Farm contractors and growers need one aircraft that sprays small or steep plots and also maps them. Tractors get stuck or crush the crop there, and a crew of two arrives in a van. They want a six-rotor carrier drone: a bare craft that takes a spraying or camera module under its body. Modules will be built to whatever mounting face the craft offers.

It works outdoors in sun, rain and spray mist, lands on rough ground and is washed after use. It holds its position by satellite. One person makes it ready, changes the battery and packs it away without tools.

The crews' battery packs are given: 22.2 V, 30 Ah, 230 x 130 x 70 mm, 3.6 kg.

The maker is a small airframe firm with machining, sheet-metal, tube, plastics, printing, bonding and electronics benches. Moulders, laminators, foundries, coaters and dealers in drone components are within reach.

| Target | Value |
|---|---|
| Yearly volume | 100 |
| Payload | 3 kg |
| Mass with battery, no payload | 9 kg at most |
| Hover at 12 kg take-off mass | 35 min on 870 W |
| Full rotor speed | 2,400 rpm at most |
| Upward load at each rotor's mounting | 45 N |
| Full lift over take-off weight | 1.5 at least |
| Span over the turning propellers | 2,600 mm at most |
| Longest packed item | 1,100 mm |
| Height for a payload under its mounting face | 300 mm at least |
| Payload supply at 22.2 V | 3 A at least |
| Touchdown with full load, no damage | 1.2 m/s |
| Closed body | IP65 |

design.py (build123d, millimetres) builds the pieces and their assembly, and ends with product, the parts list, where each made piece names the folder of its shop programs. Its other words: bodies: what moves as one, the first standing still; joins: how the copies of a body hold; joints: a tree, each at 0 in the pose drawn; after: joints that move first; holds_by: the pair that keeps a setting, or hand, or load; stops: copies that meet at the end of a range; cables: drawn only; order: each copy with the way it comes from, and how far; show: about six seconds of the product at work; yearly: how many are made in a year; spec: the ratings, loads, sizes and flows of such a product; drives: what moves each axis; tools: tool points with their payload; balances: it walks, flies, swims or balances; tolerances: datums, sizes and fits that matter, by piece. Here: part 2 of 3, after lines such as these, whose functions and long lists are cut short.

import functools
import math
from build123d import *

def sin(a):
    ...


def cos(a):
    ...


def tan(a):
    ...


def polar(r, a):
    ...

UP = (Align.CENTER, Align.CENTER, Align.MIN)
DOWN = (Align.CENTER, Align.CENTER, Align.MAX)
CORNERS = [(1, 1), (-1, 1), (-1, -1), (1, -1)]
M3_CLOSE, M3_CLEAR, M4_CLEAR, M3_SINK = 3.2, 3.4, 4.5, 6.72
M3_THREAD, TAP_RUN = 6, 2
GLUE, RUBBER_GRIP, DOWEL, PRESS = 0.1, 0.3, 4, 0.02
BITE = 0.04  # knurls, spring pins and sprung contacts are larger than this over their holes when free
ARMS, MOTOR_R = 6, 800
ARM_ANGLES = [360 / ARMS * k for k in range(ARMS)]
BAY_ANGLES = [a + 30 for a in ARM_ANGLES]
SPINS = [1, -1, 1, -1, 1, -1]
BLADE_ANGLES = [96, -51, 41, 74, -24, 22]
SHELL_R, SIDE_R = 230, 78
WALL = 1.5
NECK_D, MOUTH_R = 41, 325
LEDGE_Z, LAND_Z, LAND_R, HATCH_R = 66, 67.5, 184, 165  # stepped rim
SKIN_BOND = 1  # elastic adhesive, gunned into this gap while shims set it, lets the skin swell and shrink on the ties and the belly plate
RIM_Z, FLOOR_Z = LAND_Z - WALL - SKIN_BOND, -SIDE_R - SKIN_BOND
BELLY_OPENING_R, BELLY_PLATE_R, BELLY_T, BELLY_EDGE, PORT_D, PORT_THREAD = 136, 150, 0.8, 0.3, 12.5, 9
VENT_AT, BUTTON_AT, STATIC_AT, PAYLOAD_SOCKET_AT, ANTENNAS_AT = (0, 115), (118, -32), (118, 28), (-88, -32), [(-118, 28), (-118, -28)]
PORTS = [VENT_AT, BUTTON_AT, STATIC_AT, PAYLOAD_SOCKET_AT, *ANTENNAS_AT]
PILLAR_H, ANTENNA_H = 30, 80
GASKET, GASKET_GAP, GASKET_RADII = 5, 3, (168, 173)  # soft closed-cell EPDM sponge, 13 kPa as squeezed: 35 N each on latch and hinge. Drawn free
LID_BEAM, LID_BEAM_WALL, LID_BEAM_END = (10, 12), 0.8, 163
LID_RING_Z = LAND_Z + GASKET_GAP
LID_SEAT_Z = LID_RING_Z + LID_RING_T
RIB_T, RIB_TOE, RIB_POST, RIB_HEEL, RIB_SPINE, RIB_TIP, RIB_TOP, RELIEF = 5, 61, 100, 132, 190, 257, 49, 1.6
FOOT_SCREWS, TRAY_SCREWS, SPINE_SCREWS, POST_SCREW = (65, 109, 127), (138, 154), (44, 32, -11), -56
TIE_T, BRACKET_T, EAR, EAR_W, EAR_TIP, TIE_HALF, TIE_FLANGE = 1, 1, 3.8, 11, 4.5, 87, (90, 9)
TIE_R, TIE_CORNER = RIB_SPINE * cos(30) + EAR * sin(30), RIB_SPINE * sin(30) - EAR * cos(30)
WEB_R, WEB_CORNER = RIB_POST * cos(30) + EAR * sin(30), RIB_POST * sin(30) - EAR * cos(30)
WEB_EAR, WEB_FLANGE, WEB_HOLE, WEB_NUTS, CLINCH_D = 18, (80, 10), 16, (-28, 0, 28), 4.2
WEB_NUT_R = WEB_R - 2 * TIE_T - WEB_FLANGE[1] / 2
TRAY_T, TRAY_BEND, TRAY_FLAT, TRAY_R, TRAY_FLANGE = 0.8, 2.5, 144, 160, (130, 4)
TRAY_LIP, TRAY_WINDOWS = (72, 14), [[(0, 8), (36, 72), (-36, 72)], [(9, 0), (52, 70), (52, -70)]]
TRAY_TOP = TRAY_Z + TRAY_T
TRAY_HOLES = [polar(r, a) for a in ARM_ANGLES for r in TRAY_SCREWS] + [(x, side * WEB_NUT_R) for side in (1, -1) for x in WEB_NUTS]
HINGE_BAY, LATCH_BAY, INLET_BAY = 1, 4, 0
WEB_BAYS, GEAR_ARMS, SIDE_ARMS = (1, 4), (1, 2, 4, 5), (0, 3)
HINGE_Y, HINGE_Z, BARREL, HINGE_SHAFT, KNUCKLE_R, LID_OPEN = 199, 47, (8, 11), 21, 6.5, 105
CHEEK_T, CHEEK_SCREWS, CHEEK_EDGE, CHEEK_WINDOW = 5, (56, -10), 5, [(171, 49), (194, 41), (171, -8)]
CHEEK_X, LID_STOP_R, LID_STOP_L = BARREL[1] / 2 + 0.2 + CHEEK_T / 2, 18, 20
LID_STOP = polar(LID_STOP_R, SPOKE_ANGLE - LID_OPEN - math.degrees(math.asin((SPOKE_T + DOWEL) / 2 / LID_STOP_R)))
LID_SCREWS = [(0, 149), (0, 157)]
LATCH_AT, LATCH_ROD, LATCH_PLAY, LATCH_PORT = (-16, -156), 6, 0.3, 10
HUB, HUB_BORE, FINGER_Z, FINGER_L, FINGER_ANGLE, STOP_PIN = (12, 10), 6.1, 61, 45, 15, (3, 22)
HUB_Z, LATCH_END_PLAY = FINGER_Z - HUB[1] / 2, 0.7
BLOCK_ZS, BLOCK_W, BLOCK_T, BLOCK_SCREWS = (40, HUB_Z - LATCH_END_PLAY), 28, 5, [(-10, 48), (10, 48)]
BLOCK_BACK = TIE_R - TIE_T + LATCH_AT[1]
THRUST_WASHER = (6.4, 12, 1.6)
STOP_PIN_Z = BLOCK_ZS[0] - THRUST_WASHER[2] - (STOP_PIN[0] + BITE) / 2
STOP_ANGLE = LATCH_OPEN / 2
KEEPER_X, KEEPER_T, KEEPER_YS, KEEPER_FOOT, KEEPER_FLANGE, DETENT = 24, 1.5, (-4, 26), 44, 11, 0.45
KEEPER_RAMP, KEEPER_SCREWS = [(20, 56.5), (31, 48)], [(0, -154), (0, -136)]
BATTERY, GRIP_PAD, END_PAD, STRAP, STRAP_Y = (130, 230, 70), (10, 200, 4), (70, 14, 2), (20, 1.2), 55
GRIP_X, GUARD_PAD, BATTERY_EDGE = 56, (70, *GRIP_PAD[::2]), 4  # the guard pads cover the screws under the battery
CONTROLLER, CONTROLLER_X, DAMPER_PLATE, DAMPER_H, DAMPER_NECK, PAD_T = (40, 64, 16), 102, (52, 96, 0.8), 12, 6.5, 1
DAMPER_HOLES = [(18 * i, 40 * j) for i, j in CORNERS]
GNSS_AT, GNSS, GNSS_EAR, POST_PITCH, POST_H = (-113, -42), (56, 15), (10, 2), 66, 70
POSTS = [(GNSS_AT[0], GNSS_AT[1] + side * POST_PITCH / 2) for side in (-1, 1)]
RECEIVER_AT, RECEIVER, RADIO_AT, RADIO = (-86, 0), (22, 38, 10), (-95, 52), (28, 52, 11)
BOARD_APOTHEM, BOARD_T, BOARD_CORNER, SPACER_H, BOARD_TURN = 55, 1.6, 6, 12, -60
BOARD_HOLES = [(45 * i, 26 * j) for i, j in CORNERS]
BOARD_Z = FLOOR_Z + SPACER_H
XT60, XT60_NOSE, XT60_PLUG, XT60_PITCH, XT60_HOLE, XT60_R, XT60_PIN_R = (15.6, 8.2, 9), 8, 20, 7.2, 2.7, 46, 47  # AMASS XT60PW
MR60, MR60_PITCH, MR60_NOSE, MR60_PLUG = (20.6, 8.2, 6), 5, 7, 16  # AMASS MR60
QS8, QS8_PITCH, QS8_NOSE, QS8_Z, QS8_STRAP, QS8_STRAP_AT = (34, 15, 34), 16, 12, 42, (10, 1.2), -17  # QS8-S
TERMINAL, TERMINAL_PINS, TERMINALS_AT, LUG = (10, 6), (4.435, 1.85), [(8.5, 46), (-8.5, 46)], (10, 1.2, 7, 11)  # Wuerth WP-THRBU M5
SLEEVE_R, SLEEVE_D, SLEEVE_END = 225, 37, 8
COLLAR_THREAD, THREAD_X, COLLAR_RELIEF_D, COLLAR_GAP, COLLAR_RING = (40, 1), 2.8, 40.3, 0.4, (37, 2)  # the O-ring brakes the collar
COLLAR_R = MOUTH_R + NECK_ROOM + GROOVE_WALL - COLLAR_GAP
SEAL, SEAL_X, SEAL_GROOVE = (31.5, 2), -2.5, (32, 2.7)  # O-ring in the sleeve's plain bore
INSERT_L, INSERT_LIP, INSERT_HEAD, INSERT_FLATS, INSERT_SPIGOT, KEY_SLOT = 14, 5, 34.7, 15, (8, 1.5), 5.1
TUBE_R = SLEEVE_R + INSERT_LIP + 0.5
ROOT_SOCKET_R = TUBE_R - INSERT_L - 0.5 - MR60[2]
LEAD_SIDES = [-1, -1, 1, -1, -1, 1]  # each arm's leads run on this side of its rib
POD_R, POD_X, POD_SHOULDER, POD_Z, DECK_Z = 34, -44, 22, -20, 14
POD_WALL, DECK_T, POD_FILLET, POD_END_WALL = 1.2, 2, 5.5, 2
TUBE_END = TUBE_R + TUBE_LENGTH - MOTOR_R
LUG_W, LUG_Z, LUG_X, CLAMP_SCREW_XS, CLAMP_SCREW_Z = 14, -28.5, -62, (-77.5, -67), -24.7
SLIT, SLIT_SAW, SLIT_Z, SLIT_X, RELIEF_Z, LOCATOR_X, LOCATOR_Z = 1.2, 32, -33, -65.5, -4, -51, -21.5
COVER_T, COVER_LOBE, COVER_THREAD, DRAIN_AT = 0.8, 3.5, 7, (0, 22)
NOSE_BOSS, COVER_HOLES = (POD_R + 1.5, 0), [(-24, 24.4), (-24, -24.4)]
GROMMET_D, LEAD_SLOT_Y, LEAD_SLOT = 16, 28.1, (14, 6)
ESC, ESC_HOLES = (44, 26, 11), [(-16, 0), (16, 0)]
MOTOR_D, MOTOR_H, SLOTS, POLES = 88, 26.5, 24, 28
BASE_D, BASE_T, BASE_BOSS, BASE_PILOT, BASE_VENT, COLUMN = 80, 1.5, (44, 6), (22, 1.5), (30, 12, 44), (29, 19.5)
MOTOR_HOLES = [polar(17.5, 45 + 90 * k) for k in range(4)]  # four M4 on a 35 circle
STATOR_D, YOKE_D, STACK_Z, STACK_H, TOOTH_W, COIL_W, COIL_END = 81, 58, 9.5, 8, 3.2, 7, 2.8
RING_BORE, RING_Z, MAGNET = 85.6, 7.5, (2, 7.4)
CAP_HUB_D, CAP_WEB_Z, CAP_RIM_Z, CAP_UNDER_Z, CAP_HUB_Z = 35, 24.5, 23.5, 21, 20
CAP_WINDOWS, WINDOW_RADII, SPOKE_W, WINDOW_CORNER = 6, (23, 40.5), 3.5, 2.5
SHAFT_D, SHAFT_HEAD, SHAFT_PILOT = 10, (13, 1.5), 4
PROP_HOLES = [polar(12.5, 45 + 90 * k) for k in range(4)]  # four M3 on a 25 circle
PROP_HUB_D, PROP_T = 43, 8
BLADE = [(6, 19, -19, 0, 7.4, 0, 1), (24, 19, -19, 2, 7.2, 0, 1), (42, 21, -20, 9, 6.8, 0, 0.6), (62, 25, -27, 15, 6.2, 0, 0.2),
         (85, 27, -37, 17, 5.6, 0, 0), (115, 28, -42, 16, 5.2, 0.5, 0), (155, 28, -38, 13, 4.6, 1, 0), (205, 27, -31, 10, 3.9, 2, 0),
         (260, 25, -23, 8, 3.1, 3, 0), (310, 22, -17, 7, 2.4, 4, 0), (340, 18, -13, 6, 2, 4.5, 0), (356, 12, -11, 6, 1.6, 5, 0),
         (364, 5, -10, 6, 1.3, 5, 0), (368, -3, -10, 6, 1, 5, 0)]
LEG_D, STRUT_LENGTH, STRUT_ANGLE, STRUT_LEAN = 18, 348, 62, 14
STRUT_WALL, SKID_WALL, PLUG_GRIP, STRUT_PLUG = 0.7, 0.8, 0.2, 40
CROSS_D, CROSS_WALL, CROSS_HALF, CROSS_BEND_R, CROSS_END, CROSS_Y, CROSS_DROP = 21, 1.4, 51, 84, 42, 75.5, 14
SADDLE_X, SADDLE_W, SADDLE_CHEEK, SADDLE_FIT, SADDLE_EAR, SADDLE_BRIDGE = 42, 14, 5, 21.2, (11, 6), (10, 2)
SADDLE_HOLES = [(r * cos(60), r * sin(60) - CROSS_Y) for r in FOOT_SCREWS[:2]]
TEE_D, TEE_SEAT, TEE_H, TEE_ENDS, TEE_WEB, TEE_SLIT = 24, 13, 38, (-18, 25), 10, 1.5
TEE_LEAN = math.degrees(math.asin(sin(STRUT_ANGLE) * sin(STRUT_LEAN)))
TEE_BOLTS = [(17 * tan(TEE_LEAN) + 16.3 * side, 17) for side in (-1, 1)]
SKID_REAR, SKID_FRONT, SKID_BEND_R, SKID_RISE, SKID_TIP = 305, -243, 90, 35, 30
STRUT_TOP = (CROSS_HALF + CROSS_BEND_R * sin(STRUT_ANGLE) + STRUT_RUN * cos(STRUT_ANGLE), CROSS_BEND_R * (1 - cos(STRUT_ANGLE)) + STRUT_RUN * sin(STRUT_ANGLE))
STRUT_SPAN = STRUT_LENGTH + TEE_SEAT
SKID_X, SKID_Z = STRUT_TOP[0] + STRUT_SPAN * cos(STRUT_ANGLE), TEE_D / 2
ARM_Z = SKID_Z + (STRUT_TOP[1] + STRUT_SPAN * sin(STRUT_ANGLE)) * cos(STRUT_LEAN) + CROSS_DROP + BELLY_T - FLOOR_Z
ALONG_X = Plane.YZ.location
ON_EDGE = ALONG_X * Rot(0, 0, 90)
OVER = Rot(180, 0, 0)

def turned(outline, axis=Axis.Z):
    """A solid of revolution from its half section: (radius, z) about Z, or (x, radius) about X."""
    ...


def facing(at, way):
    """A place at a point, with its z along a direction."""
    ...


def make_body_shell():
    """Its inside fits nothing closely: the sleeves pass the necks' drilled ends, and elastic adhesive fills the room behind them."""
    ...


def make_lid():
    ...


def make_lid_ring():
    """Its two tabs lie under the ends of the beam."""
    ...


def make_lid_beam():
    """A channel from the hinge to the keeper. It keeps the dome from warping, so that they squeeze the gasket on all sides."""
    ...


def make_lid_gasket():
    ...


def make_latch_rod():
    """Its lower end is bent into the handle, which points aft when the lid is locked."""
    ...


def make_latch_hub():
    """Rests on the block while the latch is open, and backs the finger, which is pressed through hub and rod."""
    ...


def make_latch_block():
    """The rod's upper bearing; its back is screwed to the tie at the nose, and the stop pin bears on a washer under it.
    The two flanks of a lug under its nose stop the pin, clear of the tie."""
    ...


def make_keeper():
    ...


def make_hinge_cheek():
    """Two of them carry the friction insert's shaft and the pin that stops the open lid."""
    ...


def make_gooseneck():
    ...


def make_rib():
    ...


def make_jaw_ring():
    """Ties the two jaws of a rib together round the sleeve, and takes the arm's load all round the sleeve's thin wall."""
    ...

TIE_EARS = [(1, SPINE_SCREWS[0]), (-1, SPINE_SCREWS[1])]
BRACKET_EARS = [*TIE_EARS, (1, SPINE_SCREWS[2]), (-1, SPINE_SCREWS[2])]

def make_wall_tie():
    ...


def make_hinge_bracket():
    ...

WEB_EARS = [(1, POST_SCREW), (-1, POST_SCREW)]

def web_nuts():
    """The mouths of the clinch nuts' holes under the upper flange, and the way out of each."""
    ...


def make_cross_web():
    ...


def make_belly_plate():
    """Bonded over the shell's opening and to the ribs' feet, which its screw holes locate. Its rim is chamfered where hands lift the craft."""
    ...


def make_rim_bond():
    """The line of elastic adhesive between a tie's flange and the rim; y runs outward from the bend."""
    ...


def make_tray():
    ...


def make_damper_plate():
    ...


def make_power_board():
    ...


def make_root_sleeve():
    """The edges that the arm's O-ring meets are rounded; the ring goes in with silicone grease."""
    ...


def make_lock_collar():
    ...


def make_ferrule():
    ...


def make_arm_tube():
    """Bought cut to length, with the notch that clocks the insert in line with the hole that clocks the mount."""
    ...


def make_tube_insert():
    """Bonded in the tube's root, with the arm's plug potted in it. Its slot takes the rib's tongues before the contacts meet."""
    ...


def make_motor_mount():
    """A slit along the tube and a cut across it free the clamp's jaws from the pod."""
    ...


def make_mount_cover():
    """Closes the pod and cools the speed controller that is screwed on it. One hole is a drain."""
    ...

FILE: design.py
# ---------------------------------------------------------------- motor and propeller

def make_motor_stator():
    """The base and the laminated stack on its spoked hub; air and water pass between the spokes. The bearings are inside."""
    radius, width, sweep = BASE_VENT
    pilot, boss, column, bore, under = BASE_PILOT[0] / 2 - 0.03, BASE_BOSS[0] / 2, COLUMN[0] / 2, SHAFT_D / 2 + 0.03, -BASE_PILOT[1]
    with BuildPart() as stator:
        with BuildSketch(Plane.XY.offset(STACK_Z)):
            Circle(STATOR_D / 2)
            Circle(STATOR_D / 2 - 1.4, mode=Mode.SUBTRACT)
            with PolarLocations(STATOR_D / 2, SLOTS, start_angle=180 / SLOTS):
                Rectangle(6, 2, mode=Mode.SUBTRACT)
            with PolarLocations(0, SLOTS // 2, angular_range=180):
                Rectangle(STATOR_D - 1, TOOTH_W)
            Circle(YOKE_D / 2)
            Circle(YOKE_D / 2 - 2.5, mode=Mode.SUBTRACT)
            with PolarLocations(0, 3, angular_range=180):
                Rectangle(YOKE_D - 2, 2)
            Circle(column - 1, mode=Mode.SUBTRACT)
        extrude(amount=STACK_H)
        add(turned([(pilot - 0.3, under), (pilot, under + 0.3), (pilot, 0), (BASE_D / 2, 0), (BASE_D / 2, BASE_T), (boss, BASE_T), (boss, BASE_BOSS[1]),
                    (column, BASE_BOSS[1]), (column, COLUMN[1]), (bore, COLUMN[1]), (bore, 0), (SHAFT_HEAD[0] / 2 + 1, 0), (SHAFT_HEAD[0] / 2 + 1, under)]))
        with BuildSketch():
            with PolarLocations(0, 4):
                SlotArc(Edge.make_circle(radius, start_angle=-sweep / 2, end_angle=sweep / 2), width)
        extrude(amount=BASE_T, mode=Mode.SUBTRACT)
        with Locations(*MOTOR_HOLES):
            Cylinder(4 / 2, BASE_BOSS[1], align=UP, mode=Mode.SUBTRACT)
    return stator.part


def make_winding():
    root = YOKE_D / 2 + 0.3
    with BuildPart() as coil:
        with BuildSketch(Plane.YZ.offset(root)):
            with Locations((0, STACK_Z + STACK_H / 2)):
                SlotOverall(STACK_H + 2 * COIL_END, COIL_W, rotation=90)
                Rectangle(TOOTH_W, STACK_H, mode=Mode.SUBTRACT)
        extrude(amount=(STATOR_D - YOKE_D) / 2 - 2.1)
    with BuildPart() as winding:
        with PolarLocations(0, SLOTS):
            add(coil.part)
        with BuildSketch(Plane.XY.offset(STACK_Z - COIL_END - 1)):
            Circle(root + 3)
            Circle(root - 2, mode=Mode.SUBTRACT)
        extrude(amount=2)
    return winding.part


def make_motor_bell():
    hub, head, seat = CAP_HUB_D / 2, SHAFT_HEAD[0] / 2, MOTOR_H - SHAFT_HEAD[1]
    with BuildPart() as bell:
        add(turned([(head, MOTOR_H), (hub, MOTOR_H), (hub + 2, CAP_WEB_Z), (MOTOR_D / 2, CAP_RIM_Z), (MOTOR_D / 2, RING_Z), (RING_BORE / 2, RING_Z),
                    (RING_BORE / 2, CAP_UNDER_Z), (hub, CAP_UNDER_Z), (hub, CAP_HUB_Z), (SHAFT_D / 2, CAP_HUB_Z), (SHAFT_D / 2, seat), (head, seat)]))
        with BuildSketch() as windows:
            Circle(WINDOW_RADII[1])
            Circle(WINDOW_RADII[0], mode=Mode.SUBTRACT)
            with PolarLocations(0, CAP_WINDOWS // 2, angular_range=180):
                Rectangle(MOTOR_D, SPOKE_W, mode=Mode.SUBTRACT)
            fillet(windows.vertices(), WINDOW_CORNER)
        extrude(amount=MOTOR_H, mode=Mode.SUBTRACT)
        with BuildSketch(Plane.XY.offset(STACK_Z - 0.5)):
            with PolarLocations(RING_BORE / 2 - MAGNET[0] / 2 + 0.1, POLES):
                Rectangle(*MAGNET)
        extrude(amount=STACK_H + 1)
        with Locations(*PROP_HOLES):
            Hole(3 / 2)
    return bell.part


def make_motor_shaft():
    body, head, pilot = SHAFT_D / 2, SHAFT_HEAD[0] / 2, SHAFT_PILOT / 2 - 0.03
    foot, neck, top = -BASE_PILOT[1], MOTOR_H - SHAFT_HEAD[1], MOTOR_H + PROP_T
    return turned([(0, foot), (head, foot), (head, -0.05), (body, -0.05), (body, neck), (head, neck), (head, MOTOR_H - 0.2), (pilot, MOTOR_H - 0.2),
                   (pilot, top - 0.4), (pilot - 0.4, top), (0, top)])


def blade_section(radius, lead, trail, pitch, thick, rise, oval, hand):
    """A cambered aerofoil that turns into an oval at the root."""
    def point(u, side):
        foil = 1.4845 * u ** 0.5 - 0.63 * u - 1.758 * u ** 2 + 1.4215 * u ** 3 - 0.5075 * u ** 4
        half = thick * ((1 - oval) * foil + oval * 0.5 * (1 - abs(2 * u - 1) ** 4) ** 0.5) + 0.2 * u * (1 - oval / 2)
        y = lead + (trail - lead) * u
        camber = 0.14 * (1 - oval) * (lead - trail) * u * (1 - u)
        return Vector(radius, hand * y, PROP_T / 2 + rise + y * tan(pitch) + camber + side * half)

    stations = [(1 - cos(18 * k)) / 2 for k in range(11)]
    points = [point(u, 1) for u in stations[::-1]] + [point(u, -1) for u in stations[1:]]
    return Face(Wire([Edge.make_spline(points, parameters=list(range(len(points)))), Edge.make_line(points[-1], points[0])]))


def make_propeller(hand):
    """hand: 1 turns anticlockwise seen from above, -1 clockwise."""
    with BuildPart() as blade:
        loft([blade_section(*row, hand) for row in BLADE])
    with BuildPart() as propeller:
        Cylinder(PROP_HUB_D / 2, PROP_T, align=UP, rotation=(0, 0, 90))
        with PolarLocations(0, 2):
            add(blade.part)
        Hole(SHAFT_PILOT / 2)
        with Locations(*[(x, y, PROP_T) for x, y in PROP_HOLES]):
            CounterSinkHole(3.2 / 2, M3_SINK / 2, counter_sink_angle=90)
    return propeller.part


# ---------------------------------------------------------------- landing gear

def strut_place(side):
    """A strut's upper end in the cross tube; z runs down the strut, x along its bolt."""
    return Plane(origin=(side * STRUT_TOP[0], 0, -STRUT_TOP[1]), x_dir=(0, 1, 0), z_dir=(side * cos(STRUT_ANGLE), 0, -sin(STRUT_ANGLE))).location


STRUT_BOLT = Pos(0, 0, STRUT_PLUG / 2) * Rot(0, 90, 0)
SADDLE_BOLTS = [Rot(-STRUT_LEAN, 0, 0) * facing((side * SADDLE_X, 0, 0), (0, 1, 0)) for side in (1, -1)]


def make_cross_tube():
    """Stays elastic up to a touchdown at 1.4 m/s with the full load, which is the frame's limit too. Four bolts change it."""
    with BuildPart() as tube:
        with BuildLine(Plane.XZ) as path:
            Line((-CROSS_HALF, 0), (CROSS_HALF, 0))
            for side in (-1, 1):
                bend = JernArc((side * CROSS_HALF, 0), (side, 0), CROSS_BEND_R, -side * STRUT_ANGLE)
                PolarLine(bend @ 1, CROSS_END, side * (90 - STRUT_ANGLE) - 90)
        with BuildSketch(strut_place(1) * Pos(0, 0, STRUT_PLUG)):
            Circle(CROSS_D / 2)
            Circle(CROSS_D / 2 - CROSS_WALL, mode=Mode.SUBTRACT)
        sweep(path=path.wire())
        with Locations(*SADDLE_BOLTS, *[strut_place(side) * STRUT_BOLT for side in (1, -1)]):
            Cylinder(M4_CLEAR / 2, 2 * CROSS_D, mode=Mode.SUBTRACT)
    return tube.part


def make_saddle():
    """Two forks that seat a cross tube right under two ribs; z = 0 is the face against the belly plate."""
    (inner, outer), (ear_d, ear_t) = SADDLE_HOLES, SADDLE_EAR
    with BuildPart() as saddle:
        with BuildSketch():
            SlotCenterPoint(((inner[0] + outer[0]) / 2, (inner[1] + outer[1]) / 2), outer, ear_d)
        extrude(amount=-ear_t)
        with BuildSketch(Plane.YZ.offset(SADDLE_X)) as fork:
            Rectangle(SADDLE_FIT + 2 * SADDLE_CHEEK, CROSS_DROP + 7, align=(Align.CENTER, Align.MAX))
            fillet(fork.vertices().group_by(Axis.Y)[0], 2)
        extrude(amount=SADDLE_W / 2, both=True)
        Box(SADDLE_X, *SADDLE_BRIDGE, align=(Align.MIN, Align.CENTER, Align.MAX))
        with BuildSketch(Plane.YZ):
            with Locations((0, (CROSS_D - SADDLE_FIT) / 2 - CROSS_DROP - CROSS_D / 2)):
                SlotCenterToCenter(CROSS_D, SADDLE_FIT, rotation=90)
        extrude(amount=2 * SADDLE_X, mode=Mode.SUBTRACT)
        with Locations(*SADDLE_HOLES):
            Hole(M3_CLEAR / 2)
        with Locations(Plane.XZ * Pos(SADDLE_X, -CROSS_DROP)):
            Hole(M4_CLEAR / 2)
        mirror(about=Plane.YZ)
    return saddle.part


def make_strut():
    with BuildPart() as strut:
        with BuildSketch():
            Circle(LEG_D / 2)
            Circle(LEG_D / 2 - STRUT_WALL, mode=Mode.SUBTRACT)
        extrude(amount=STRUT_LENGTH)
        with Locations(STRUT_BOLT):
            Hole(M4_CLEAR / 2)
    return strut.part


def make_skid_tee():
    """A saddle round the skid (along x), slit above it: two bolts close it on both tubes."""
    strut = Plane.XY.rotated((0, TEE_LEAN, 0))
    with BuildPart() as tee:
        with BuildSketch(Plane.XZ) as web:
            Polygon((TEE_ENDS[0], 0), (TEE_ENDS[1], 0), (TEE_ENDS[1], 21), ((TEE_H - 4) * tan(TEE_LEAN) + 9, TEE_H - 6),
                    ((TEE_H - 4) * tan(TEE_LEAN) - 9, TEE_H - 2), (TEE_ENDS[0], 21), align=None)
            fillet(web.vertices().group_by(Axis.Y)[1], 4)
        extrude(amount=TEE_WEB / 2, both=True)
        with Locations(Plane.YZ.offset(TEE_ENDS[0])):
            Cylinder(TEE_D / 2, TEE_ENDS[1] - TEE_ENDS[0], align=UP)
        with Locations(strut):
            Cylinder(TEE_D / 2 - 0.4, TEE_H, align=UP)
        with Locations(Plane.YZ):
            Hole(LEG_D / 2 + 0.05)
        with Locations(strut.offset(TEE_SEAT)):
            Cylinder(LEG_D / 2 + 0.05, TEE_H, align=UP, mode=Mode.SUBTRACT)
        Box(3 * TEE_D, TEE_SLIT, 2 * TEE_H, align=UP, mode=Mode.SUBTRACT)
        with Locations(*[Plane.XZ * Pos(*at) for at in TEE_BOLTS]):
            Hole(M3_CLEAR / 2)
    return tee.part


def skid_line():
    with BuildLine(Plane.YZ, mode=Mode.PRIVATE) as line:
        Line((SKID_REAR, 0), (SKID_FRONT, 0))
        bend = JernArc((SKID_FRONT, 0), (-1, 0), SKID_BEND_R, -SKID_RISE)
        PolarLine(bend @ 1, SKID_TIP, 180 - SKID_RISE)
    return line.wire()


def make_skid():
    with BuildPart() as skid:
        with BuildSketch(Plane.XZ.offset(-SKID_REAR)):
            Circle(LEG_D / 2)
            Circle(LEG_D / 2 - SKID_WALL, mode=Mode.SUBTRACT)
        sweep(path=skid_line())
    return skid.part


# ---------------------------------------------------------------- bought parts

def make_screw(head, d, length):
    """head: "cap" ISO 4762, "button" ISO 7380 or "sunk" ISO 10642."""
    key = {3: 2, 4: 2.5, 5: 3}[d] + (0.5 if head == "cap" else 0)
    cap = 0.75 * d + 0.5
    top = {"cap": d, "button": 0.55 * d, "sunk": 0}[head]
    with BuildPart() as screw:
        with BuildSketch(Plane.XZ):
            with BuildLine():
                if head == "button":
                    RadiusArc((0.95 * d, 0.08 * d), (0.4 * d, top), -d)
                    Polyline((0.4 * d, top), (0, top), (0, -length), (d / 2, -length), (d / 2, 0), (0.95 * d, 0), (0.95 * d, 0.08 * d))
                else:
                    rim = [(d / 2, 0), (cap, 0), (cap, top - 0.3), (cap - 0.3, top)] if head == "cap" else [(d / 2, -0.62 * d), (1.12 * d, 0)]
                    Polyline((0, top), (0, -length), (d / 2, -length), *rim, close=True)
            make_face()
        revolve(axis=Axis.Z)
        with BuildSketch(Plane.XY.offset(top)):
            RegularPolygon(key / 2, 6, major_radius=False)
        extrude(amount=-0.4 * d, mode=Mode.SUBTRACT)
    return screw.part


def make_nut(d, flats, height, collar=0.0):
    with BuildPart() as nut:
        with BuildSketch():
            RegularPolygon(flats / 2, 6, major_radius=False)
        extrude(amount=height)
        if collar:
            Cylinder(0.47 * flats, height + collar, align=UP)
        Hole(d / 2)
    return nut.part


def make_ring(bore, outside, height):
    return turned([(bore / 2, 0), (outside / 2, 0), (outside / 2, height), (bore / 2, height)])


def make_block(size, corner):
    """A cased unit that stands on z = 0."""
    with BuildPart() as block:
        with BuildSketch():
            RectangleRounded(size[0], size[1], corner)
        extrude(amount=size[2])
        chamfer(block.edges().group_by(Axis.Z)[-1], corner / 3)
    return block.part


def make_o_ring(bore, cord):
    with BuildPart() as ring:
        Torus((bore + cord) / 2, cord / 2)
    return ring.part


def make_dowel(length):
    return turned([(0, 0), (DOWEL / 2 - 0.4, 0), (DOWEL / 2, 0.4), (DOWEL / 2, length - 0.4), (DOWEL / 2 - 0.4, length), (0, length)])


def make_spring_pin(d, length):
    with BuildPart() as pin:
        Cylinder((d + BITE) / 2, length)
        Hole(0.3 * d)
    return pin.part


def make_grommet(hole, wall, bore):
    """Sits in a hole through a wall that runs from z = 0 up."""
    neck, flange = (hole + RUBBER_GRIP) / 2, (hole + RUBBER_GRIP) / 2 + 0.8
    return turned([(bore / 2, -1.5), (flange, -1.5), (flange, 0), (neck, 0), (neck, wall), (flange, wall), (flange, wall + 1.5), (bore / 2, wall + 1.5)])


def make_oval_grommet():
    length, width = LEAD_SLOT
    with BuildPart() as grommet:
        for z, height, grown in ((-1, 1, 1.8), (0, DECK_T, 0), (DECK_T, 1, 1.8)):
            with BuildSketch(Plane.XY.offset(z)):
                SlotOverall(length + grown, width + grown)
                SlotOverall(length - 3, width - 3, mode=Mode.SUBTRACT)
            extrude(amount=height)
    return grommet.part


def make_speed_controller():
    with BuildPart() as esc:
        add(make_block(ESC, 3))
        with Locations(*ESC_HOLES):
            Cylinder(3 / 2, 6.5, align=UP, mode=Mode.SUBTRACT)
    return esc.part


def make_battery():
    with BuildPart() as battery:
        Box(*BATTERY, align=UP)
        fillet(battery.edges(), BATTERY_EDGE)
    return battery.part


def make_strap(width, height, band, corner):
    """A loop round a bundle that stands on z = 0; corner rounds it at the top."""
    with BuildPart() as strap:
        with BuildSketch(Plane.XZ) as loop:
            with Locations((0, height / 2)):
                Rectangle(width + 2 * band[1], height + 2 * band[1])
                Rectangle(width, height, mode=Mode.SUBTRACT)
            levels = loop.vertices().group_by(Axis.Y)
            for corners, radius in ((levels[2], corner), (levels[3], corner + band[1]), (levels[0], band[1])):
                if radius:
                    fillet([loop.vertices().sort_by_distance(v)[0] for v in corners], radius)
        extrude(amount=band[0] / 2, both=True)
    return strap.part


def make_damper():
    neck, top = DAMPER_NECK / 2, DAMPER_H + DAMPER_PLATE[2]
    with BuildPart() as damper:
        with BuildSketch(Plane.XZ):
            with BuildLine():
                Polyline((4.5, 0), (neck, 0), (neck, -TRAY_T), (4.5, -TRAY_T), (4.5, -TRAY_T - 1.5), (2, -TRAY_T - 1.5), (2, top + 1.5),
                         (4.5, top + 1.5), (4.5, top), (neck, top), (neck, DAMPER_H), (4.5, DAMPER_H))
                ThreePointArc((4.5, DAMPER_H), (7, DAMPER_H / 2), (4.5, 0))
            make_face()
        revolve(axis=Axis.Z)
    return damper.part


def make_keyed_plug(width, depth, height):
    """A plug's housing along z: two corners are cut off, so it mates one way only."""
    with BuildPart() as plug:
        with BuildSketch() as section:
            Rectangle(width, depth)
            chamfer(section.vertices().group_by(Axis.X)[0], depth / 3)
        extrude(amount=height)
    return plug.part


def make_socket(width, depth, body, nose):
    with BuildPart() as socket:
        add(make_keyed_plug(width, depth, body))
        add(make_keyed_plug(width - 2, depth - 2, body + nose))
    return socket.part


def make_plug(width, depth, body, nose):
    with BuildPart() as plug:
        add(make_keyed_plug(width, depth, body))
        add(make_keyed_plug(width - 2, depth - 2 - BITE, nose), mode=Mode.SUBTRACT)
    return plug.part


def make_terminal():
    with BuildPart() as terminal:
        Box(TERMINAL[0], TERMINAL[0], TERMINAL[1], align=UP)
        Hole(5 / 2)
    return terminal.part


def make_lug():
    """Its barrel points along y."""
    palm, thick, barrel, length = LUG
    with BuildPart() as lug:
        with BuildSketch():
            Circle(palm / 2)
            Rectangle(barrel, palm, align=(Align.CENTER, Align.MIN))
            Circle(5.3 / 2, mode=Mode.SUBTRACT)
        extrude(amount=thick)
        with Locations(facing((0, palm - 2, barrel / 2), (0, 1, 0))):
            Cylinder(barrel / 2, length, align=UP)
    return lug.part


def make_spacer(height, stud=0):
    """An M3 hexagon pillar, tapped at both ends, or with a stud at the top."""
    with BuildPart() as spacer:
        with BuildSketch():
            RegularPolygon(5.5 / 2, 6, major_radius=False)
        extrude(amount=height)
        Cylinder(3 / 2, M3_THREAD, align=UP, mode=Mode.SUBTRACT)
        with Locations((0, 0, height)):
            Cylinder(3 / 2, stud or M3_THREAD, align=UP if stud else DOWN, mode=Mode.ADD if stud else Mode.SUBTRACT)
    return spacer.part


def make_satellite_receiver():
    """Two ears clock its compass."""
    (across, height), (ear, thick) = GNSS, GNSS_EAR
    with BuildPart() as receiver:
        add(turned([(0, 0), (across / 2, 0), (across / 2, height - 5), (across / 2 - 6, height), (0, height)]))
        with BuildSketch():
            SlotCenterToCenter(POST_PITCH, ear, rotation=90)
            with GridLocations(0, POST_PITCH, 1, 2):
                Circle(M3_CLOSE / 2, mode=Mode.SUBTRACT)
        extrude(amount=thick)
    return receiver.part


def make_port(inside, outside):
    """An M12 unit for the belly plate, from its half sections beyond the thread and beyond the flange; z points out of the body."""
    return turned([*inside, (6, -PORT_THREAD), (6, 0), (8, 0), *outside])


# ---------------------------------------------------------------- places

def xyz(place, *at):
    return [round(v, 3) for v in (place * Pos(*at)).position]


def way(place, *direction):
    return [round(v, 5) for v in (place * Pos(*direction)).position - place.position]


def ear_screws(bay, radius, thick, ears):
    return [ARM_AT[(bay + (side > 0)) % ARMS] * facing((radius - thick, 0, z), (-1, 0, 0)) for side, z in ears]


BODY = Pos(0, 0, ARM_Z)
ARM_AT = [BODY * Rot(0, 0, a) for a in ARM_ANGLES]
BAY_AT = [BODY * Rot(0, 0, a) for a in BAY_ANGLES]
TIE_BAYS = [k for k in range(ARMS) if k != HINGE_BAY]
WEB_AT = [BAY_AT[k] * Pos(WEB_R - TIE_T, 0, 0) * ALONG_X for k in WEB_BAYS]
MOUTH_AT = [arm * Pos(COLLAR_R, 0, 0) for arm in ARM_AT]
POD_AT = [arm * Pos(MOTOR_R, 0, 0) for arm in ARM_AT]
MOTOR_AT = [pod * Pos(0, 0, DECK_Z) for pod in POD_AT]
ROTOR_AT = [motor * Rot(0, 0, blade - a) for motor, blade, a in zip(MOTOR_AT, BLADE_ANGLES, ARM_ANGLES)]
SKIN = BODY * Pos(0, 0, -SIDE_R)
FLOOR = BODY * Pos(0, 0, FLOOR_Z)
BELLY = FLOOR * Pos(0, 0, -BELLY_T)
TRAY = BODY * Pos(0, 0, TRAY_TOP)
DAMPED = TRAY * Pos(CONTROLLER_X, 0, DAMPER_H)
BOARD = BODY * Pos(0, 0, BOARD_Z) * Rot(0, 0, BOARD_TURN)
LUG_AT = [BOARD * Pos(x, y, BOARD_T + TERMINAL[1]) for x, y in TERMINALS_AT]
SOCKET_AT = [arm * Pos(XT60_R, 0, BOARD_Z + BOARD_T + XT60[1] / 2) * ALONG_X for arm in ARM_AT]
INLET = BAY_AT[INLET_BAY] * Plane(origin=(TIE_R - TIE_T - QS8[1] / 2, 0, QS8_Z), x_dir=(0, 0, -1), z_dir=(0, 1, 0)).location
HINGE = BODY * Pos(0, HINGE_Y, HINGE_Z)
LATCH = BODY * Pos(*LATCH_AT)
FINGER_AT = LATCH * Pos(0, 0, FINGER_Z) * Rot(0, 0, FINGER_ANGLE)
STOP_PIN_AT = LATCH * Pos(0, 0, STOP_PIN_Z) * Rot(0, 0, -STOP_ANGLE)
SADDLE_AT = [BELLY * Rot(0, 0, a) * Pos(0, CROSS_Y) for a in (0, 180)]
CROSS_AT = [saddle * Pos(0, 0, -CROSS_DROP) * Rot(STRUT_LEAN, 0, 0) for saddle in SADDLE_AT]
STRUT_AT = [cross * strut_place(side) for cross in CROSS_AT for side in (1, -1)]
TEE_AT = [Plane(origin=xyz(strut, 0, 0, STRUT_SPAN), x_dir=(0, -j, 0), z_dir=(-i * cos(STRUT_ANGLE), 0, sin(STRUT_ANGLE) * cos(STRUT_LEAN))).location
          for strut, (i, j) in zip(STRUT_AT, CORNERS)]
SKID_AT = [Pos(side * SKID_X, 0, SKID_Z) for side in (1, -1)]
SKID_ENDS = [facing(skid_line() @ end, (skid_line() % end) * (2 * end - 1)) for end in (0, 1)]

if __name__ == "__main__":
    button_m3 = {n: make_screw("button", 3, n) for n in (5, 6, 12, 16)}
    button_m4 = {n: make_screw("button", 4, n) for n in (8, 30, 40)}
    clamp_screw, propeller_screw, lug_screw = make_screw("cap", 3, 14), make_screw("sunk", 3, 14), make_screw("button", 5, 6)
    lock_nut_m3, lock_nut_m4, port_nut = make_nut(3, 5.5, 2.4, 1.6), make_nut(4, 7, 3.2, 1.8), make_nut(12, 15, 3)
    clinch_nut = turned([(1.5, -0.9), (CLINCH_D / 2, -0.9), (CLINCH_D / 2, 0), (3.15, 0), (3.15, 1.5), (1.5, 1.5)])
    vent = make_port([(0, 3), (2.5, 3), (2.5, -PORT_THREAD)], [(8, 5), (6.5, 7), (0, 7)])
    arming_button = make_port([(0, -18), (5, -18), (5, -PORT_THREAD)], [(8, 1), (7, 2), (4.5, 2), (4.5, 3), (0, 3)])
    static_port = make_port([(0, 1), (1, 1), (1, -14), (1.6, -14), (1.6, -PORT_THREAD)], [(8, 3), (6, 5), (0, 5)])
    payload_socket = make_port([(0, -PORT_THREAD)], [(8, 3), (7, 3), (7, 13), (6, 14), (0, 14)])
    antenna = make_port([(0, -PORT_THREAD)], [(8, 3), (4, 12), (2.5, ANTENNA_H - 1), (1.5, ANTENNA_H), (0, ANTENNA_H)])
    grommet, oval_grommet = make_grommet(GROMMET_D, POD_X + POD_END_WALL - TUBE_END, 11), make_oval_grommet()
    latch_grommet = make_grommet(LATCH_PORT, WALL, LATCH_ROD - 2 * RUBBER_GRIP)
    bore = LEG_D / 2 - SKID_WALL + PLUG_GRIP
    skid_plug = turned([(bore - 1.5, -10), (bore, -10), (bore, 0), (LEG_D / 2 - 0.3, 0), (LEG_D / 2 - 0.8, 1.5), (0, 1.5), (0, -1), (bore - 1.5, -1)])
    rib, jaw_ring, tie, web, cheek = make_rib(), make_jaw_ring(), make_wall_tie(), make_cross_web(), make_hinge_cheek()
    sleeve, collar, ferrule, arm_seal, collar_ring = make_root_sleeve(), make_lock_collar(), make_ferrule(), make_o_ring(*SEAL), make_o_ring(*COLLAR_RING)
    tube, tube_insert, mount, cover, esc = make_arm_tube(), make_tube_insert(), make_motor_mount(), make_mount_cover(), make_speed_controller()
    stator, winding, bell, shaft = make_motor_stator(), make_winding(), make_motor_bell(), make_motor_shaft()
    propellers = {hand: make_propeller(hand) for hand in (1, -1)}
    rim_bond, belly_bond = make_rim_bond(), make_ring(2 * BELLY_OPENING_R, 2 * BELLY_PLATE_R, SKIN_BOND)
    saddle, cross_tube, strut, tee, skid = make_saddle(), make_cross_tube(), make_strut(), make_skid_tee(), make_skid()
    arm_socket, arm_plug = make_socket(*XT60, XT60_NOSE), make_plug(*XT60[:2], XT60_PLUG, XT60_NOSE)
    root_socket, root_plug = make_socket(*MR60, MR60_NOSE), make_plug(*MR60[:2], MR60_PLUG, MR60_NOSE)
    terminal, lug, damper = make_terminal(), make_lug(), make_damper()
    spacer, pillar, post = make_spacer(SPACER_H), make_spacer(PILLAR_H, M3_THREAD), make_spacer(POST_H)
    strap = make_strap(BATTERY[0], TRAY_T + GRIP_PAD[2] + BATTERY[2], STRAP, BATTERY_EDGE)
    socket_strap = make_strap(TIE_T + QS8[1], QS8[0], QS8_STRAP, 0)
    grip_pad, guard_pad, end_pad = (make_block(size, 0.6) for size in (GRIP_PAD, GUARD_PAD, END_PAD))
    on_block = [LATCH * facing((x, -BLOCK_BACK, z), (0, 1, 0)) for x, z in BLOCK_SCREWS]
    on_saddles = [cross * bolt for cross in CROSS_AT for bolt in SADDLE_BOLTS]
    fork = Pos(0, 0, SADDLE_FIT / 2 + SADDLE_CHEEK)

    assembly = Compound(children=[
        BODY * make_body_shell(),  # Body shell-1
        BODY * make_lid(),  # Lid-1
        BODY * Pos(0, 0, LID_RING_Z) * make_lid_ring(),  # Lid ring-1
        BODY * Pos(0, 0, LID_SEAT_Z) * Rot(0, 0, 90) * make_lid_beam(),  # Lid beam-1
        BODY * Pos(0, 0, LAND_Z + (GASKET_GAP - GASKET) / 2) * make_lid_gasket(),  # Lid gasket-1
        LATCH * Pos(KEEPER_X, 0, 0) * ALONG_X * make_keeper(),  # Keeper-1
        *[BODY * Pos(x, y, LID_SEAT_Z + LID_BEAM_WALL) * button_m3[6] for x, y in LID_SCREWS + KEEPER_SCREWS],  # Lid screw with locking patch
        HINGE * make_gooseneck(),  # Gooseneck-1
        HINGE * Pos(-BARREL[1] / 2, 0, 0) * ALONG_X * make_ring(DOWEL, *BARREL),  # Friction hinge barrel-1
        HINGE * Pos(-HINGE_SHAFT / 2, 0, 0) * ALONG_X * make_dowel(HINGE_SHAFT),  # Friction hinge shaft-1
        *[HINGE * Pos(side * CHEEK_X, 0, 0) * cheek for side in (1, -1)],  # Hinge cheek
        HINGE * Pos(-LID_STOP_L / 2, *LID_STOP) * ALONG_X * make_dowel(LID_STOP_L),  # Lid stop pin-1
        *[BODY * facing((side * CHEEK_X, TIE_R - BRACKET_T, z), (0, -1, 0)) * button_m3[6] for side in (1, -1) for z in CHEEK_SCREWS],  # Hinge screw with thread lock
        LATCH * make_latch_rod(),  # Latch rod-1
        LATCH * Pos(0, 0, HUB_Z) * Rot(0, 0, FINGER_ANGLE) * make_latch_hub(),  # Latch hub-1
        FINGER_AT * Pos(-HUB[0] / 2, 0, 0) * ALONG_X * make_dowel(FINGER_L),  # Latch finger-1
        STOP_PIN_AT * ALONG_X * make_spring_pin(*STOP_PIN),  # Stop pin-1
        LATCH * Pos(0, 0, BLOCK_ZS[0]) * OVER * make_ring(*THRUST_WASHER),  # Thrust washer-1
        LATCH * Pos(0, 0, BLOCK_ZS[0]) * make_latch_block(),  # Latch block-1
        *[at * Pos(0, 0, BLOCK_T) * button_m3[12] for at in on_block],  # Block screw
        *[at * OVER * Pos(0, 0, TIE_T) * lock_nut_m3 for at in on_block],  # Block nut

        SKIN * Pos(*LATCH_AT, 0.15) * latch_grommet,  # Latch grommet-1
        *[arm * Plane.XZ.location * rib for arm in ARM_AT],  # Rib
        *[arm * Pos(RIB_TIP, 0, 0) * ALONG_X * jaw_ring for arm in ARM_AT],  # Jaw ring
        *[BAY_AT[k] * Pos(TIE_R - TIE_T, 0, 0) * ALONG_X * tie for k in TIE_BAYS],  # Wall tie
        *[at * button_m3[6] for k in TIE_BAYS for at in ear_screws(k, RIB_SPINE, TIE_T, TIE_EARS)],  # Tie screw with thread lock
        BAY_AT[HINGE_BAY] * Pos(TIE_R - BRACKET_T, 0, 0) * ALONG_X * make_hinge_bracket(),  # Hinge bracket-1
        *[at * button_m3[6] for at in ear_screws(HINGE_BAY, RIB_SPINE, BRACKET_T, BRACKET_EARS)],  # Bracket screw with thread lock
        *[bay * Pos(TIE_R + TIE_T, 0, RIM_Z) * Rot(0, 0, -90) * rim_bond for bay in BAY_AT],  # Rim bond
        *[at * web for at in WEB_AT],  # Cross web
        *[at * facing(*hole) * clinch_nut for at in WEB_AT for hole in web_nuts()],  # Web nut
        *[at * button_m3[6] for k in WEB_BAYS for at in ear_screws(k, RIB_POST, TIE_T, WEB_EARS)],  # Web screw with thread lock
        BELLY * make_belly_plate(),  # Belly plate-1
        FLOOR * belly_bond,  # Belly bond-1
        *[BELLY * Pos(*polar(r, ARM_ANGLES[k])) * OVER * button_m3[6] for k in SIDE_ARMS for r in FOOT_SCREWS],  # Belly screw with thread seal
        *[BELLY * Pos(*polar(FOOT_SCREWS[2], ARM_ANGLES[k]), -PILLAR_H) * pillar for k in GEAR_ARMS],  # Payload pillar
        BELLY * Pos(*VENT_AT) * OVER * vent,  # Membrane vent-1
        BELLY * Pos(*BUTTON_AT) * OVER * arming_button,  # Arming button-1
        BELLY * Pos(*STATIC_AT) * OVER * static_port,  # Static port-1
        BELLY * Pos(*PAYLOAD_SOCKET_AT) * OVER * payload_socket,  # Payload socket-1
        BELLY * Pos(*ANTENNAS_AT[0]) * OVER * antenna,  # Telemetry antenna-1
        BELLY * Pos(*ANTENNAS_AT[1]) * OVER * antenna,  # Control antenna-1
        *[FLOOR * Pos(*at) * port_nut for at in PORTS],  # Port nut
        *[BOARD * Pos(x, y, -SPACER_H) * spacer for x, y in BOARD_HOLES],  # Board spacer
        *[BOARD * Pos(x, y, -SPACER_H - BELLY_T) * OVER * button_m3[6] for x, y in BOARD_HOLES],  # Spacer screw with thread seal
        BOARD * make_power_board(),  # Power board-1
        *[BOARD * Pos(x, y, BOARD_T) * button_m3[6] for x, y in BOARD_HOLES],  # Board screw
        *[at * Pos(0, 0, -TERMINAL[1]) * terminal for at in LUG_AT],  # Board terminal
        *[at * lug for at in LUG_AT],  # Cable lug
        *[at * Pos(0, 0, LUG[1]) * lug_screw for at in LUG_AT],  # Lug screw with locking patch
        *[at * arm_socket for at in SOCKET_AT],  # Arm socket
        *[at * Pos(0, 0, XT60[2]) * arm_plug for at in SOCKET_AT],  # Arm plug
        INLET * Pos(0, 0, -QS8[2]) * make_socket(*QS8, QS8_NOSE),  # Battery socket-1
        INLET * make_plug(*QS8, QS8_NOSE),  # Battery plug-1
        BAY_AT[INLET_BAY] * Pos(TIE_R - (TIE_T + QS8[1]) / 2, QS8_STRAP_AT, QS8_Z - QS8[0] / 2) * socket_strap,  # Socket strap-1
        TRAY * Pos(0, 0, -TRAY_T) * make_tray(),  # Equipment tray-1
        *[TRAY * Pos(x, y) * button_m3[6] for x, y in TRAY_HOLES],  # Tray screw with thread lock
        *[TRAY * Pos(side * GRIP_X, 0) * grip_pad for side in (-1, 1)],  # Grip pad
        *[TRAY * Pos(0, side * WEB_NUT_R) * guard_pad for side in (-1, 1)],  # Guard pad
        *[TRAY * Pos(0, side * (BATTERY[1] / 2 + END_PAD[2]), TRAY_BEND + TRAY_LIP[1] / 2) * Rot(90 * side, 0, 0) * end_pad for side in (-1, 1)],  # End pad
        TRAY * Pos(0, 0, GRIP_PAD[2]) * make_battery(),  # Battery-1
        *[TRAY * Pos(0, side * STRAP_Y, -TRAY_T) * strap for side in (-1, 1)],  # Battery strap
        *[TRAY * Pos(CONTROLLER_X + x, y) * damper for x, y in DAMPER_HOLES],  # Damper
        DAMPED * make_damper_plate(),  # Damper plate-1
        DAMPED * Pos(0, 0, DAMPER_PLATE[2]) * make_block((CONTROLLER[0] - 4, CONTROLLER[1] - 4, PAD_T), 1.5),  # Foam tape-1
        DAMPED * Pos(0, 0, DAMPER_PLATE[2] + PAD_T) * make_block(CONTROLLER, 4),  # Flight controller-1
        *[TRAY * Pos(*at) * post for at in POSTS],  # Antenna post
        *[TRAY * Pos(*at, -TRAY_T) * OVER * button_m3[6] for at in POSTS],  # Post screw with thread lock
        TRAY * Pos(*GNSS_AT, POST_H) * make_satellite_receiver(),  # Satellite receiver-1
        *[TRAY * Pos(*at, POST_H + GNSS_EAR[1]) * button_m3[6] for at in POSTS],  # Receiver screw with nylon patch
        TRAY * Pos(*RECEIVER_AT) * make_block(RECEIVER, 2),  # Control receiver-1
        TRAY * Pos(*RADIO_AT) * make_block(RADIO, 2),  # Telemetry radio-1
        *[mouth * sleeve for mouth in MOUTH_AT],  # Root sleeve
        *[mouth * Pos(THREAD_X - COLLAR_RING[1] / 2 - 0.1, 0, 0) * ALONG_X * collar_ring for mouth in MOUTH_AT],  # Collar ring
        *[mouth * collar for mouth in MOUTH_AT],  # Lock collar
        *[mouth * Pos(SLEEVE_END, 0, 0) * ferrule for mouth in MOUTH_AT],  # Ferrule
        *[arm * Pos(ROOT_SOCKET_R, 0, 0) * ON_EDGE * root_socket for arm in ARM_AT],  # Root socket
        *[arm * Pos(TUBE_R - INSERT_L, 0, 0) * ON_EDGE * root_plug for arm in ARM_AT],  # Root plug
        *[arm * Pos(TUBE_R + SEAL_X, 0, 0) * ALONG_X * arm_seal for arm in ARM_AT],  # Arm seal
        *[arm * Pos(TUBE_R, 0, 0) * tube for arm in ARM_AT],  # Arm tube
        *[arm * Pos(TUBE_R, 0, 0) * tube_insert for arm in ARM_AT],  # Tube insert
        *[pod * mount for pod in POD_AT[:4]],  # Motor mount
        *[pod * mount for pod in POD_AT[4:]],  # Nose motor mount
        *[pod * facing((x, -LUG_W / 2, CLAMP_SCREW_Z), (0, -1, 0)) * clamp_screw for pod in POD_AT for x in CLAMP_SCREW_XS],  # Clamp screw with thread lock
        *[pod * Pos(LOCATOR_X, 0, LOCATOR_Z) * OVER * button_m3[6] for pod in POD_AT],  # Locating screw with thread lock
        *[pod * Pos(TUBE_END, 0, 0) * ALONG_X * grommet for pod in POD_AT],  # Grommet
        *[motor * Pos(0, LEAD_SLOT_Y, -DECK_T) * oval_grommet for motor in MOTOR_AT],  # Phase grommet
        *[pod * Pos(0, 0, POD_Z - COVER_T) * cover for pod in POD_AT],  # Mount cover
        *[pod * Pos(0, 0, POD_Z) * esc for pod in POD_AT],  # Speed controller
        *[pod * Pos(x, y, POD_Z - COVER_T) * OVER * button_m3[6] for pod in POD_AT for x, y in ESC_HOLES],  # Controller screw with thread lock
        *[pod * Pos(x, y, POD_Z - COVER_T) * OVER * button_m3[6] for pod in POD_AT for x, y in (NOSE_BOSS, *COVER_HOLES)],  # Cover screw with thread lock
        *[motor * Pos(x, y, -DECK_T) * OVER * button_m4[8] for motor in MOTOR_AT for x, y in MOTOR_HOLES],  # Motor screw with thread lock
        *[motor * stator for motor in MOTOR_AT],  # Stator
        *[motor * winding for motor in MOTOR_AT],  # Winding
        *[rotor * shaft for rotor in ROTOR_AT],  # Motor shaft
        *[rotor * bell for rotor in ROTOR_AT],  # Motor bell
        *[rotor * Pos(0, 0, MOTOR_H) * propellers[1] for rotor in ROTOR_AT[0::2]],  # Propeller CCW
        *[rotor * Pos(0, 0, MOTOR_H) * propellers[-1] for rotor in ROTOR_AT[1::2]],  # Propeller CW
        *[rotor * Pos(x, y, MOTOR_H + PROP_T) * propeller_screw for rotor in ROTOR_AT for x, y in PROP_HOLES],  # Hub screw with thread lock
        *[at * saddle for at in SADDLE_AT],  # Saddle
        *[at * Pos(side * x, y, -SADDLE_EAR[1]) * OVER * button_m3[12] for at in SADDLE_AT for side in (1, -1) for x, y in SADDLE_HOLES],  # Saddle screw with thread seal
        *[at * cross_tube for at in CROSS_AT],  # Cross tube
        *[at * fork * button_m4[40] for at in on_saddles],  # Saddle bolt
        *[at * OVER * fork * lock_nut_m4 for at in on_saddles],  # Saddle nut
        *[at * strut for at in STRUT_AT],  # Strut
        *[at * STRUT_BOLT * Pos(0, 0, CROSS_D / 2) * button_m4[30] for at in STRUT_AT],  # Strut bolt
        *[at * STRUT_BOLT * OVER * Pos(0, 0, CROSS_D / 2) * lock_nut_m4 for at in STRUT_AT],  # Strut nut
        *[at * tee for at in TEE_AT],  # Skid tee
        *[at * facing((x, TEE_WEB / 2, z), (0, 1, 0)) * button_m3[16] for at in TEE_AT for x, z in TEE_BOLTS],  # Tee bolt
        *[at * facing((x, -TEE_WEB / 2, z), (0, -1, 0)) * lock_nut_m3 for at in TEE_AT for x, z in TEE_BOLTS],  # Tee nut
        *[at * skid for at in SKID_AT],  # Skid
        *[at * end * skid_plug for at in SKID_AT for end in SKID_ENDS],  # Skid plug
    ])


# ---------------------------------------------------------------- product

def made(folder, material, finish, **more):
    return {"folder": folder, "material": material, "finish": finish, **more}


def bought(name, material, finish, grams, **more):
    return {"bought": name, "material": material, "finish": finish, "grams": grams, **more}


def stainless(name):
    return {"bought": name, "finish": "stainless steel"}


def thread(d, pitch, start, end, male=False):
    return {"male": male, "d": d, "pitch": pitch, "from": list(start), "to": list(end)}


def port_unit(name, material, grams):
    return bought(f"{name}, M12 x 1.5 with gasket, IP67", material, "black plastic", grams, threads=[thread(12, 1.5, (0, 0, 0), (0, 0, -PORT_THREAD), True)])


def pillar_unit(height, grams, stud=False):
    top = thread(3, 0.5, (0, 0, height), (0, 0, height + (M3_THREAD if stud else -M3_THREAD)), stud)
    return bought(f"hexagon spacer M3 x {height}, {'male and female' if stud else 'female'}", "aluminium", "aluminium", grams,
                  threads=[thread(3, 0.5, (0, 0, 0), (0, 0, M3_THREAD)), top])


def copies(name, count, group=0):
    """The names of count copies."""
    return [f"{name}-{group * count + n + 1}" for n in range(count)]


def mount_name(k):
    return f"Motor mount-{k + 1}" if k < 4 else f"Nose motor mount-{k - 3}"


def tie_name(k):
    return f"Wall tie-{TIE_BAYS.index(k) + 1}"


def propeller_name(k):
    return f"Propeller {'CCW' if SPINS[k] > 0 else 'CW'}-{k // 2 + 1}"


def put(names, direction=None, travel=40, **more):
    step = {"put": [names] if isinstance(names, str) else names, **more}
    return step | {"from": list(direction), "travel": travel} if direction else step


def group(name, *steps):
    return {"group": name, "steps": list(steps)}


ABOVE, BELOW, OUT, IN, AFT, FORE = (0, 0, 1), (0, 0, -1), (1, 0, 0), (-1, 0, 0), (0, 1, 0), (0, -1, 0)
LIFT = [0, 0, 240]


def ear_steps(names, bay, ears):
    """Each screw is driven along its rib, from the middle of the body."""
    return [put(name, path=[way(ARM_AT[(bay + (side > 0)) % ARMS], -45, 0, 0), LIFT]) for name, (side, _) in zip(names, ears)]


def tie_steps(k):
    """Fits a tie, with the latch block or the battery socket already on it."""
    name, inward = tie_name(k), way(BAY_AT[k], *IN)
    carried = {LATCH_BAY: [put("Latch block-1", inward), put(copies("Block screw", 2), inward), put(copies("Block nut", 2), FORE)],
               INLET_BAY: [put("Battery socket-1", inward), put("Socket strap-1", in_place="threaded")]}
    steps = [group(f"tie {k}", put(name), *carried[k])] if k in carried else []
    return [*steps, put(f"@tie {k}" if steps else name, path=[way(BAY_AT[k], -45, 0, 0), LIFT]),
            *ear_steps(copies("Tie screw with thread lock", 2, TIE_BAYS.index(k)), k, TIE_EARS)]


def web_steps(n, k):
    return [group(f"web {n + 1}", put(f"Cross web-{n + 1}"), put(copies("Web nut", 3, n), BELOW, 8)), put(f"@web {n + 1}", ABOVE, 170),
            *ear_steps(copies("Web screw with thread lock", 2, n), k, WEB_EARS)]


def arm_steps(k):
    """Builds an arm from its root outward, so that its leads are never pushed blind, and plugs it into its sleeve."""
    n, arm = k + 1, ARM_AT[k]
    outward, inward = way(arm, *OUT), way(arm, *IN)
    return [
        group(f"insert {n}", put(f"Tube insert-{n}"), put(f"Root plug-{n}", inward), put(f"Arm seal-{n}", inward)),
        group(f"pod {n}", put(mount_name(k)), put(f"Grommet-{n}", inward, 60), put(f"Phase grommet-{n}", ABOVE),
              put([f"{name}-{n}" for name in ("Stator", "Winding", "Motor bell", "Motor shaft")], ABOVE),
              put(copies("Motor screw with thread lock", 4, k), BELOW, 60)),
        group(f"cover {n}", put(f"Mount cover-{n}"), put(f"Speed controller-{n}", ABOVE), put(copies("Controller screw with thread lock", 2, k), BELOW)),
        group(f"arm {n}", put(f"Arm tube-{n}"), put(f"Ferrule-{n}", inward, 130), put(f"@insert {n}", inward), put(f"Lock collar-{n}", outward, 450),
              put(f"@pod {n}", outward, 60), put(f"Locating screw with thread lock-{n}", BELOW),
              put(copies("Clamp screw with thread lock", 2, k), way(arm, *FORE)),
              put(f"@cover {n}", BELOW), put(copies("Cover screw with thread lock", 3, k), BELOW)),
        put(f"Collar ring-{n}", outward), put(f"@arm {n}", outward, 140),
    ]


def cross_steps(n):
    saddle = SADDLE_AT[n]
    return [put(f"Cross tube-{n + 1}", BELOW), put(copies("Saddle bolt", 2, n), way(saddle, *AFT), 45), put(copies("Saddle nut", 2, n), way(saddle, *FORE), 12)]


def leg_steps(k):
    n, strut = k + 1, STRUT_AT[k]
    return [put(f"Strut-{n}", way(strut, *ABOVE), 60), put(f"Strut bolt-{n}", way(strut, *OUT), 50), put(f"Strut nut-{n}", way(strut, *IN), 20),
            put(f"Skid tee-{n}", way(strut, *ABOVE))]


def tee_steps(k):
    return [put(copies("Tee bolt", 2, k), way(TEE_AT[k], *AFT), 30), put(copies("Tee nut", 2, k), way(TEE_AT[k], *FORE), 20)]


def lead(d, colour, *stations):
    """A cable through stations of (place, point, direction)."""
    return {"d": d, "finish": f"{colour} rubber", "through": [["frame", xyz(at, *point), way(at, *ahead)] for at, point, ahead in stations]}


def back(*stations):
    """The same way, run from its other end."""
    return [(at, point, tuple(-v for v in ahead)) for at, point, ahead in stations[::-1]]


LANE_R, LANE_Z, UNDER_Z, SIGNAL = 143, -31, -50, 2.5
PORT_Z = TRAY_TOP + DAMPER_H + DAMPER_PLATE[2] + PAD_T + CONTROLLER[2] / 2
PLUG_Z = BOARD_Z + BOARD_T + XT60[1] / 2


def port(side, n):
    """A socket in the flight controller's rear (1) or front (-1) face."""
    return BODY, (CONTROLLER_X + 10 - 5 * n, side * CONTROLLER[1] / 2, PORT_Z), (0, side, 0)


def outer_port(y):
    """A socket in the flight controller's outer face."""
    return BODY, (CONTROLLER_X + CONTROLLER[0] / 2, y, PORT_Z), OUT


def lane(side, n, until):
    """From a socket of the flight controller round the tray's edge, clear of the battery."""
    return [port(side, n), *[(BODY * Rot(0, 0, side * a), (LANE_R, 0, LANE_Z + 3 * n + 3), (0, side, 0)) for a in range(42, until + 1, 20)]]


def round_edge(bay, y, z):
    """From under the tray round its edge, and in again at height z."""
    reach = (z - UNDER_Z) / 2
    return [(BAY_AT[bay], (TRAY_FLAT, y, UNDER_Z), OUT), (BAY_AT[bay], (TRAY_FLAT + reach, y, UNDER_Z + reach), ABOVE), (BAY_AT[bay], (TRAY_FLAT, y, z), IN)]


def into_root(k, z):
    """From beside the rib through its window into the arm's socket."""
    side = LEAD_SIDES[k]
    return [(ARM_AT[k], (ROOT_SOCKET_R - 10, 6 * side, z), (0.5, -0.85 * side, 0)), (ARM_AT[k], (ROOT_SOCKET_R, 0, z), OUT)]


def arm_leads(k):
    """Plus, minus and throttle to the socket at the arm's root; the same from its plug to the speed controller; three phases."""
    arm, pod, side = ARM_AT[k], POD_AT[k], LEAD_SIDES[k]
    esc_x, esc_z, tail = -ESC[0] / 2, POD_Z + ESC[2], TUBE_R - INSERT_L + MR60_PLUG
    leads = []
    for pole, z, colour in ((-1, -MR60_PITCH, "black"), (1, 0, "red")):
        abreast = 10 * side + 2.2 * pole
        leads += [lead(3.5, colour, (arm, (XT60_R + XT60[2] + XT60_PLUG, pole * XT60_PITCH / 2, PLUG_Z), OUT), (arm, (100, abreast, PLUG_Z), OUT),
                       (arm, (148, abreast, PLUG_Z + 2), (0.95, 0, 0.3)), (arm, (175, abreast + 7 * side, -30), (0.4, 0.15 * side, 0.9)), *into_root(k, z)),
                  lead(3.5, colour, (arm, (tail, 0, z), OUT), (arm, (MOUTH_R, pole * 2, -1.5), OUT), (pod, (POD_X - 6, pole * 2, -1.5), OUT),
                       (pod, (POD_X + 2, pole * 2, -1.5), OUT), (pod, (esc_x, pole * 5, esc_z - 2.5), (0.9, 0, -0.45)))]
    turn = 1 if k <= ARMS // 2 else -1
    bays = k if turn > 0 else ARMS - k
    start = lane(turn, bays - 1, 60 * bays - 18) if k else [outer_port(-4)]
    leads += [lead(SIGNAL, "white", *start, (arm, (174, side * 20, -2), (1, 0, 0.4)), *into_root(k, MR60_PITCH)),
              lead(SIGNAL, "white", (arm, (tail, 0, MR60_PITCH), OUT), (arm, (MOUTH_R, 0, 2.5), OUT), (pod, (POD_X - 6, 0, 2.5), OUT),
                   (pod, (POD_X + 4, 0, 2.5), OUT), (pod, (esc_x + 6, 0, esc_z), (0.5, 0, -0.85)))]
    for x in (-3.5, 0, 3.5):
        leads.append(lead(2.5, "black", (pod, (x, ESC[1] / 2, esc_z - 3), AFT), (pod, (x, LEAD_SLOT_Y, DECK_Z - DECK_T), ABOVE),
                          (pod, (x, LEAD_SLOT_Y + 1, DECK_Z + STACK_Z - COIL_END - 1), ABOVE)))
    return leads


def power_leads():
    """The 8 AWG pairs: battery to plug, and socket to the lugs on the board."""
    bay, radius, leads = BAY_AT[INLET_BAY], TIE_R - TIE_T - QS8[1] / 2, []
    for side, colour, lug in zip((1, -1), ("red", "black"), LUG_AT):
        z, bow = QS8_Z + side * QS8_PITCH / 2, 25 + 4 * side
        leads += [lead(6.5, colour, (bay, (radius, QS8[2], z), AFT), (BODY, (68, 143, z - 16), (-0.95, 0, -0.3)), (BODY, (40, BATTERY[1] / 2, z - 24), FORE)),
                  lead(6.5, colour, (bay, (radius, -QS8[2], z), FORE), (bay, (radius, -QS8[2] - bow, z - bow), BELOW),
                       (bay, (radius, -35 - 6 * side, -36), (-0.2, 0.5, -0.85)), (bay, (radius - 28, -15 - 5 * side, -56), (-0.9, 0.4, 0)),
                       (lug, (0, LUG[0] - 2 + LUG[3], LUG[2] / 2), FORE))]
    return leads
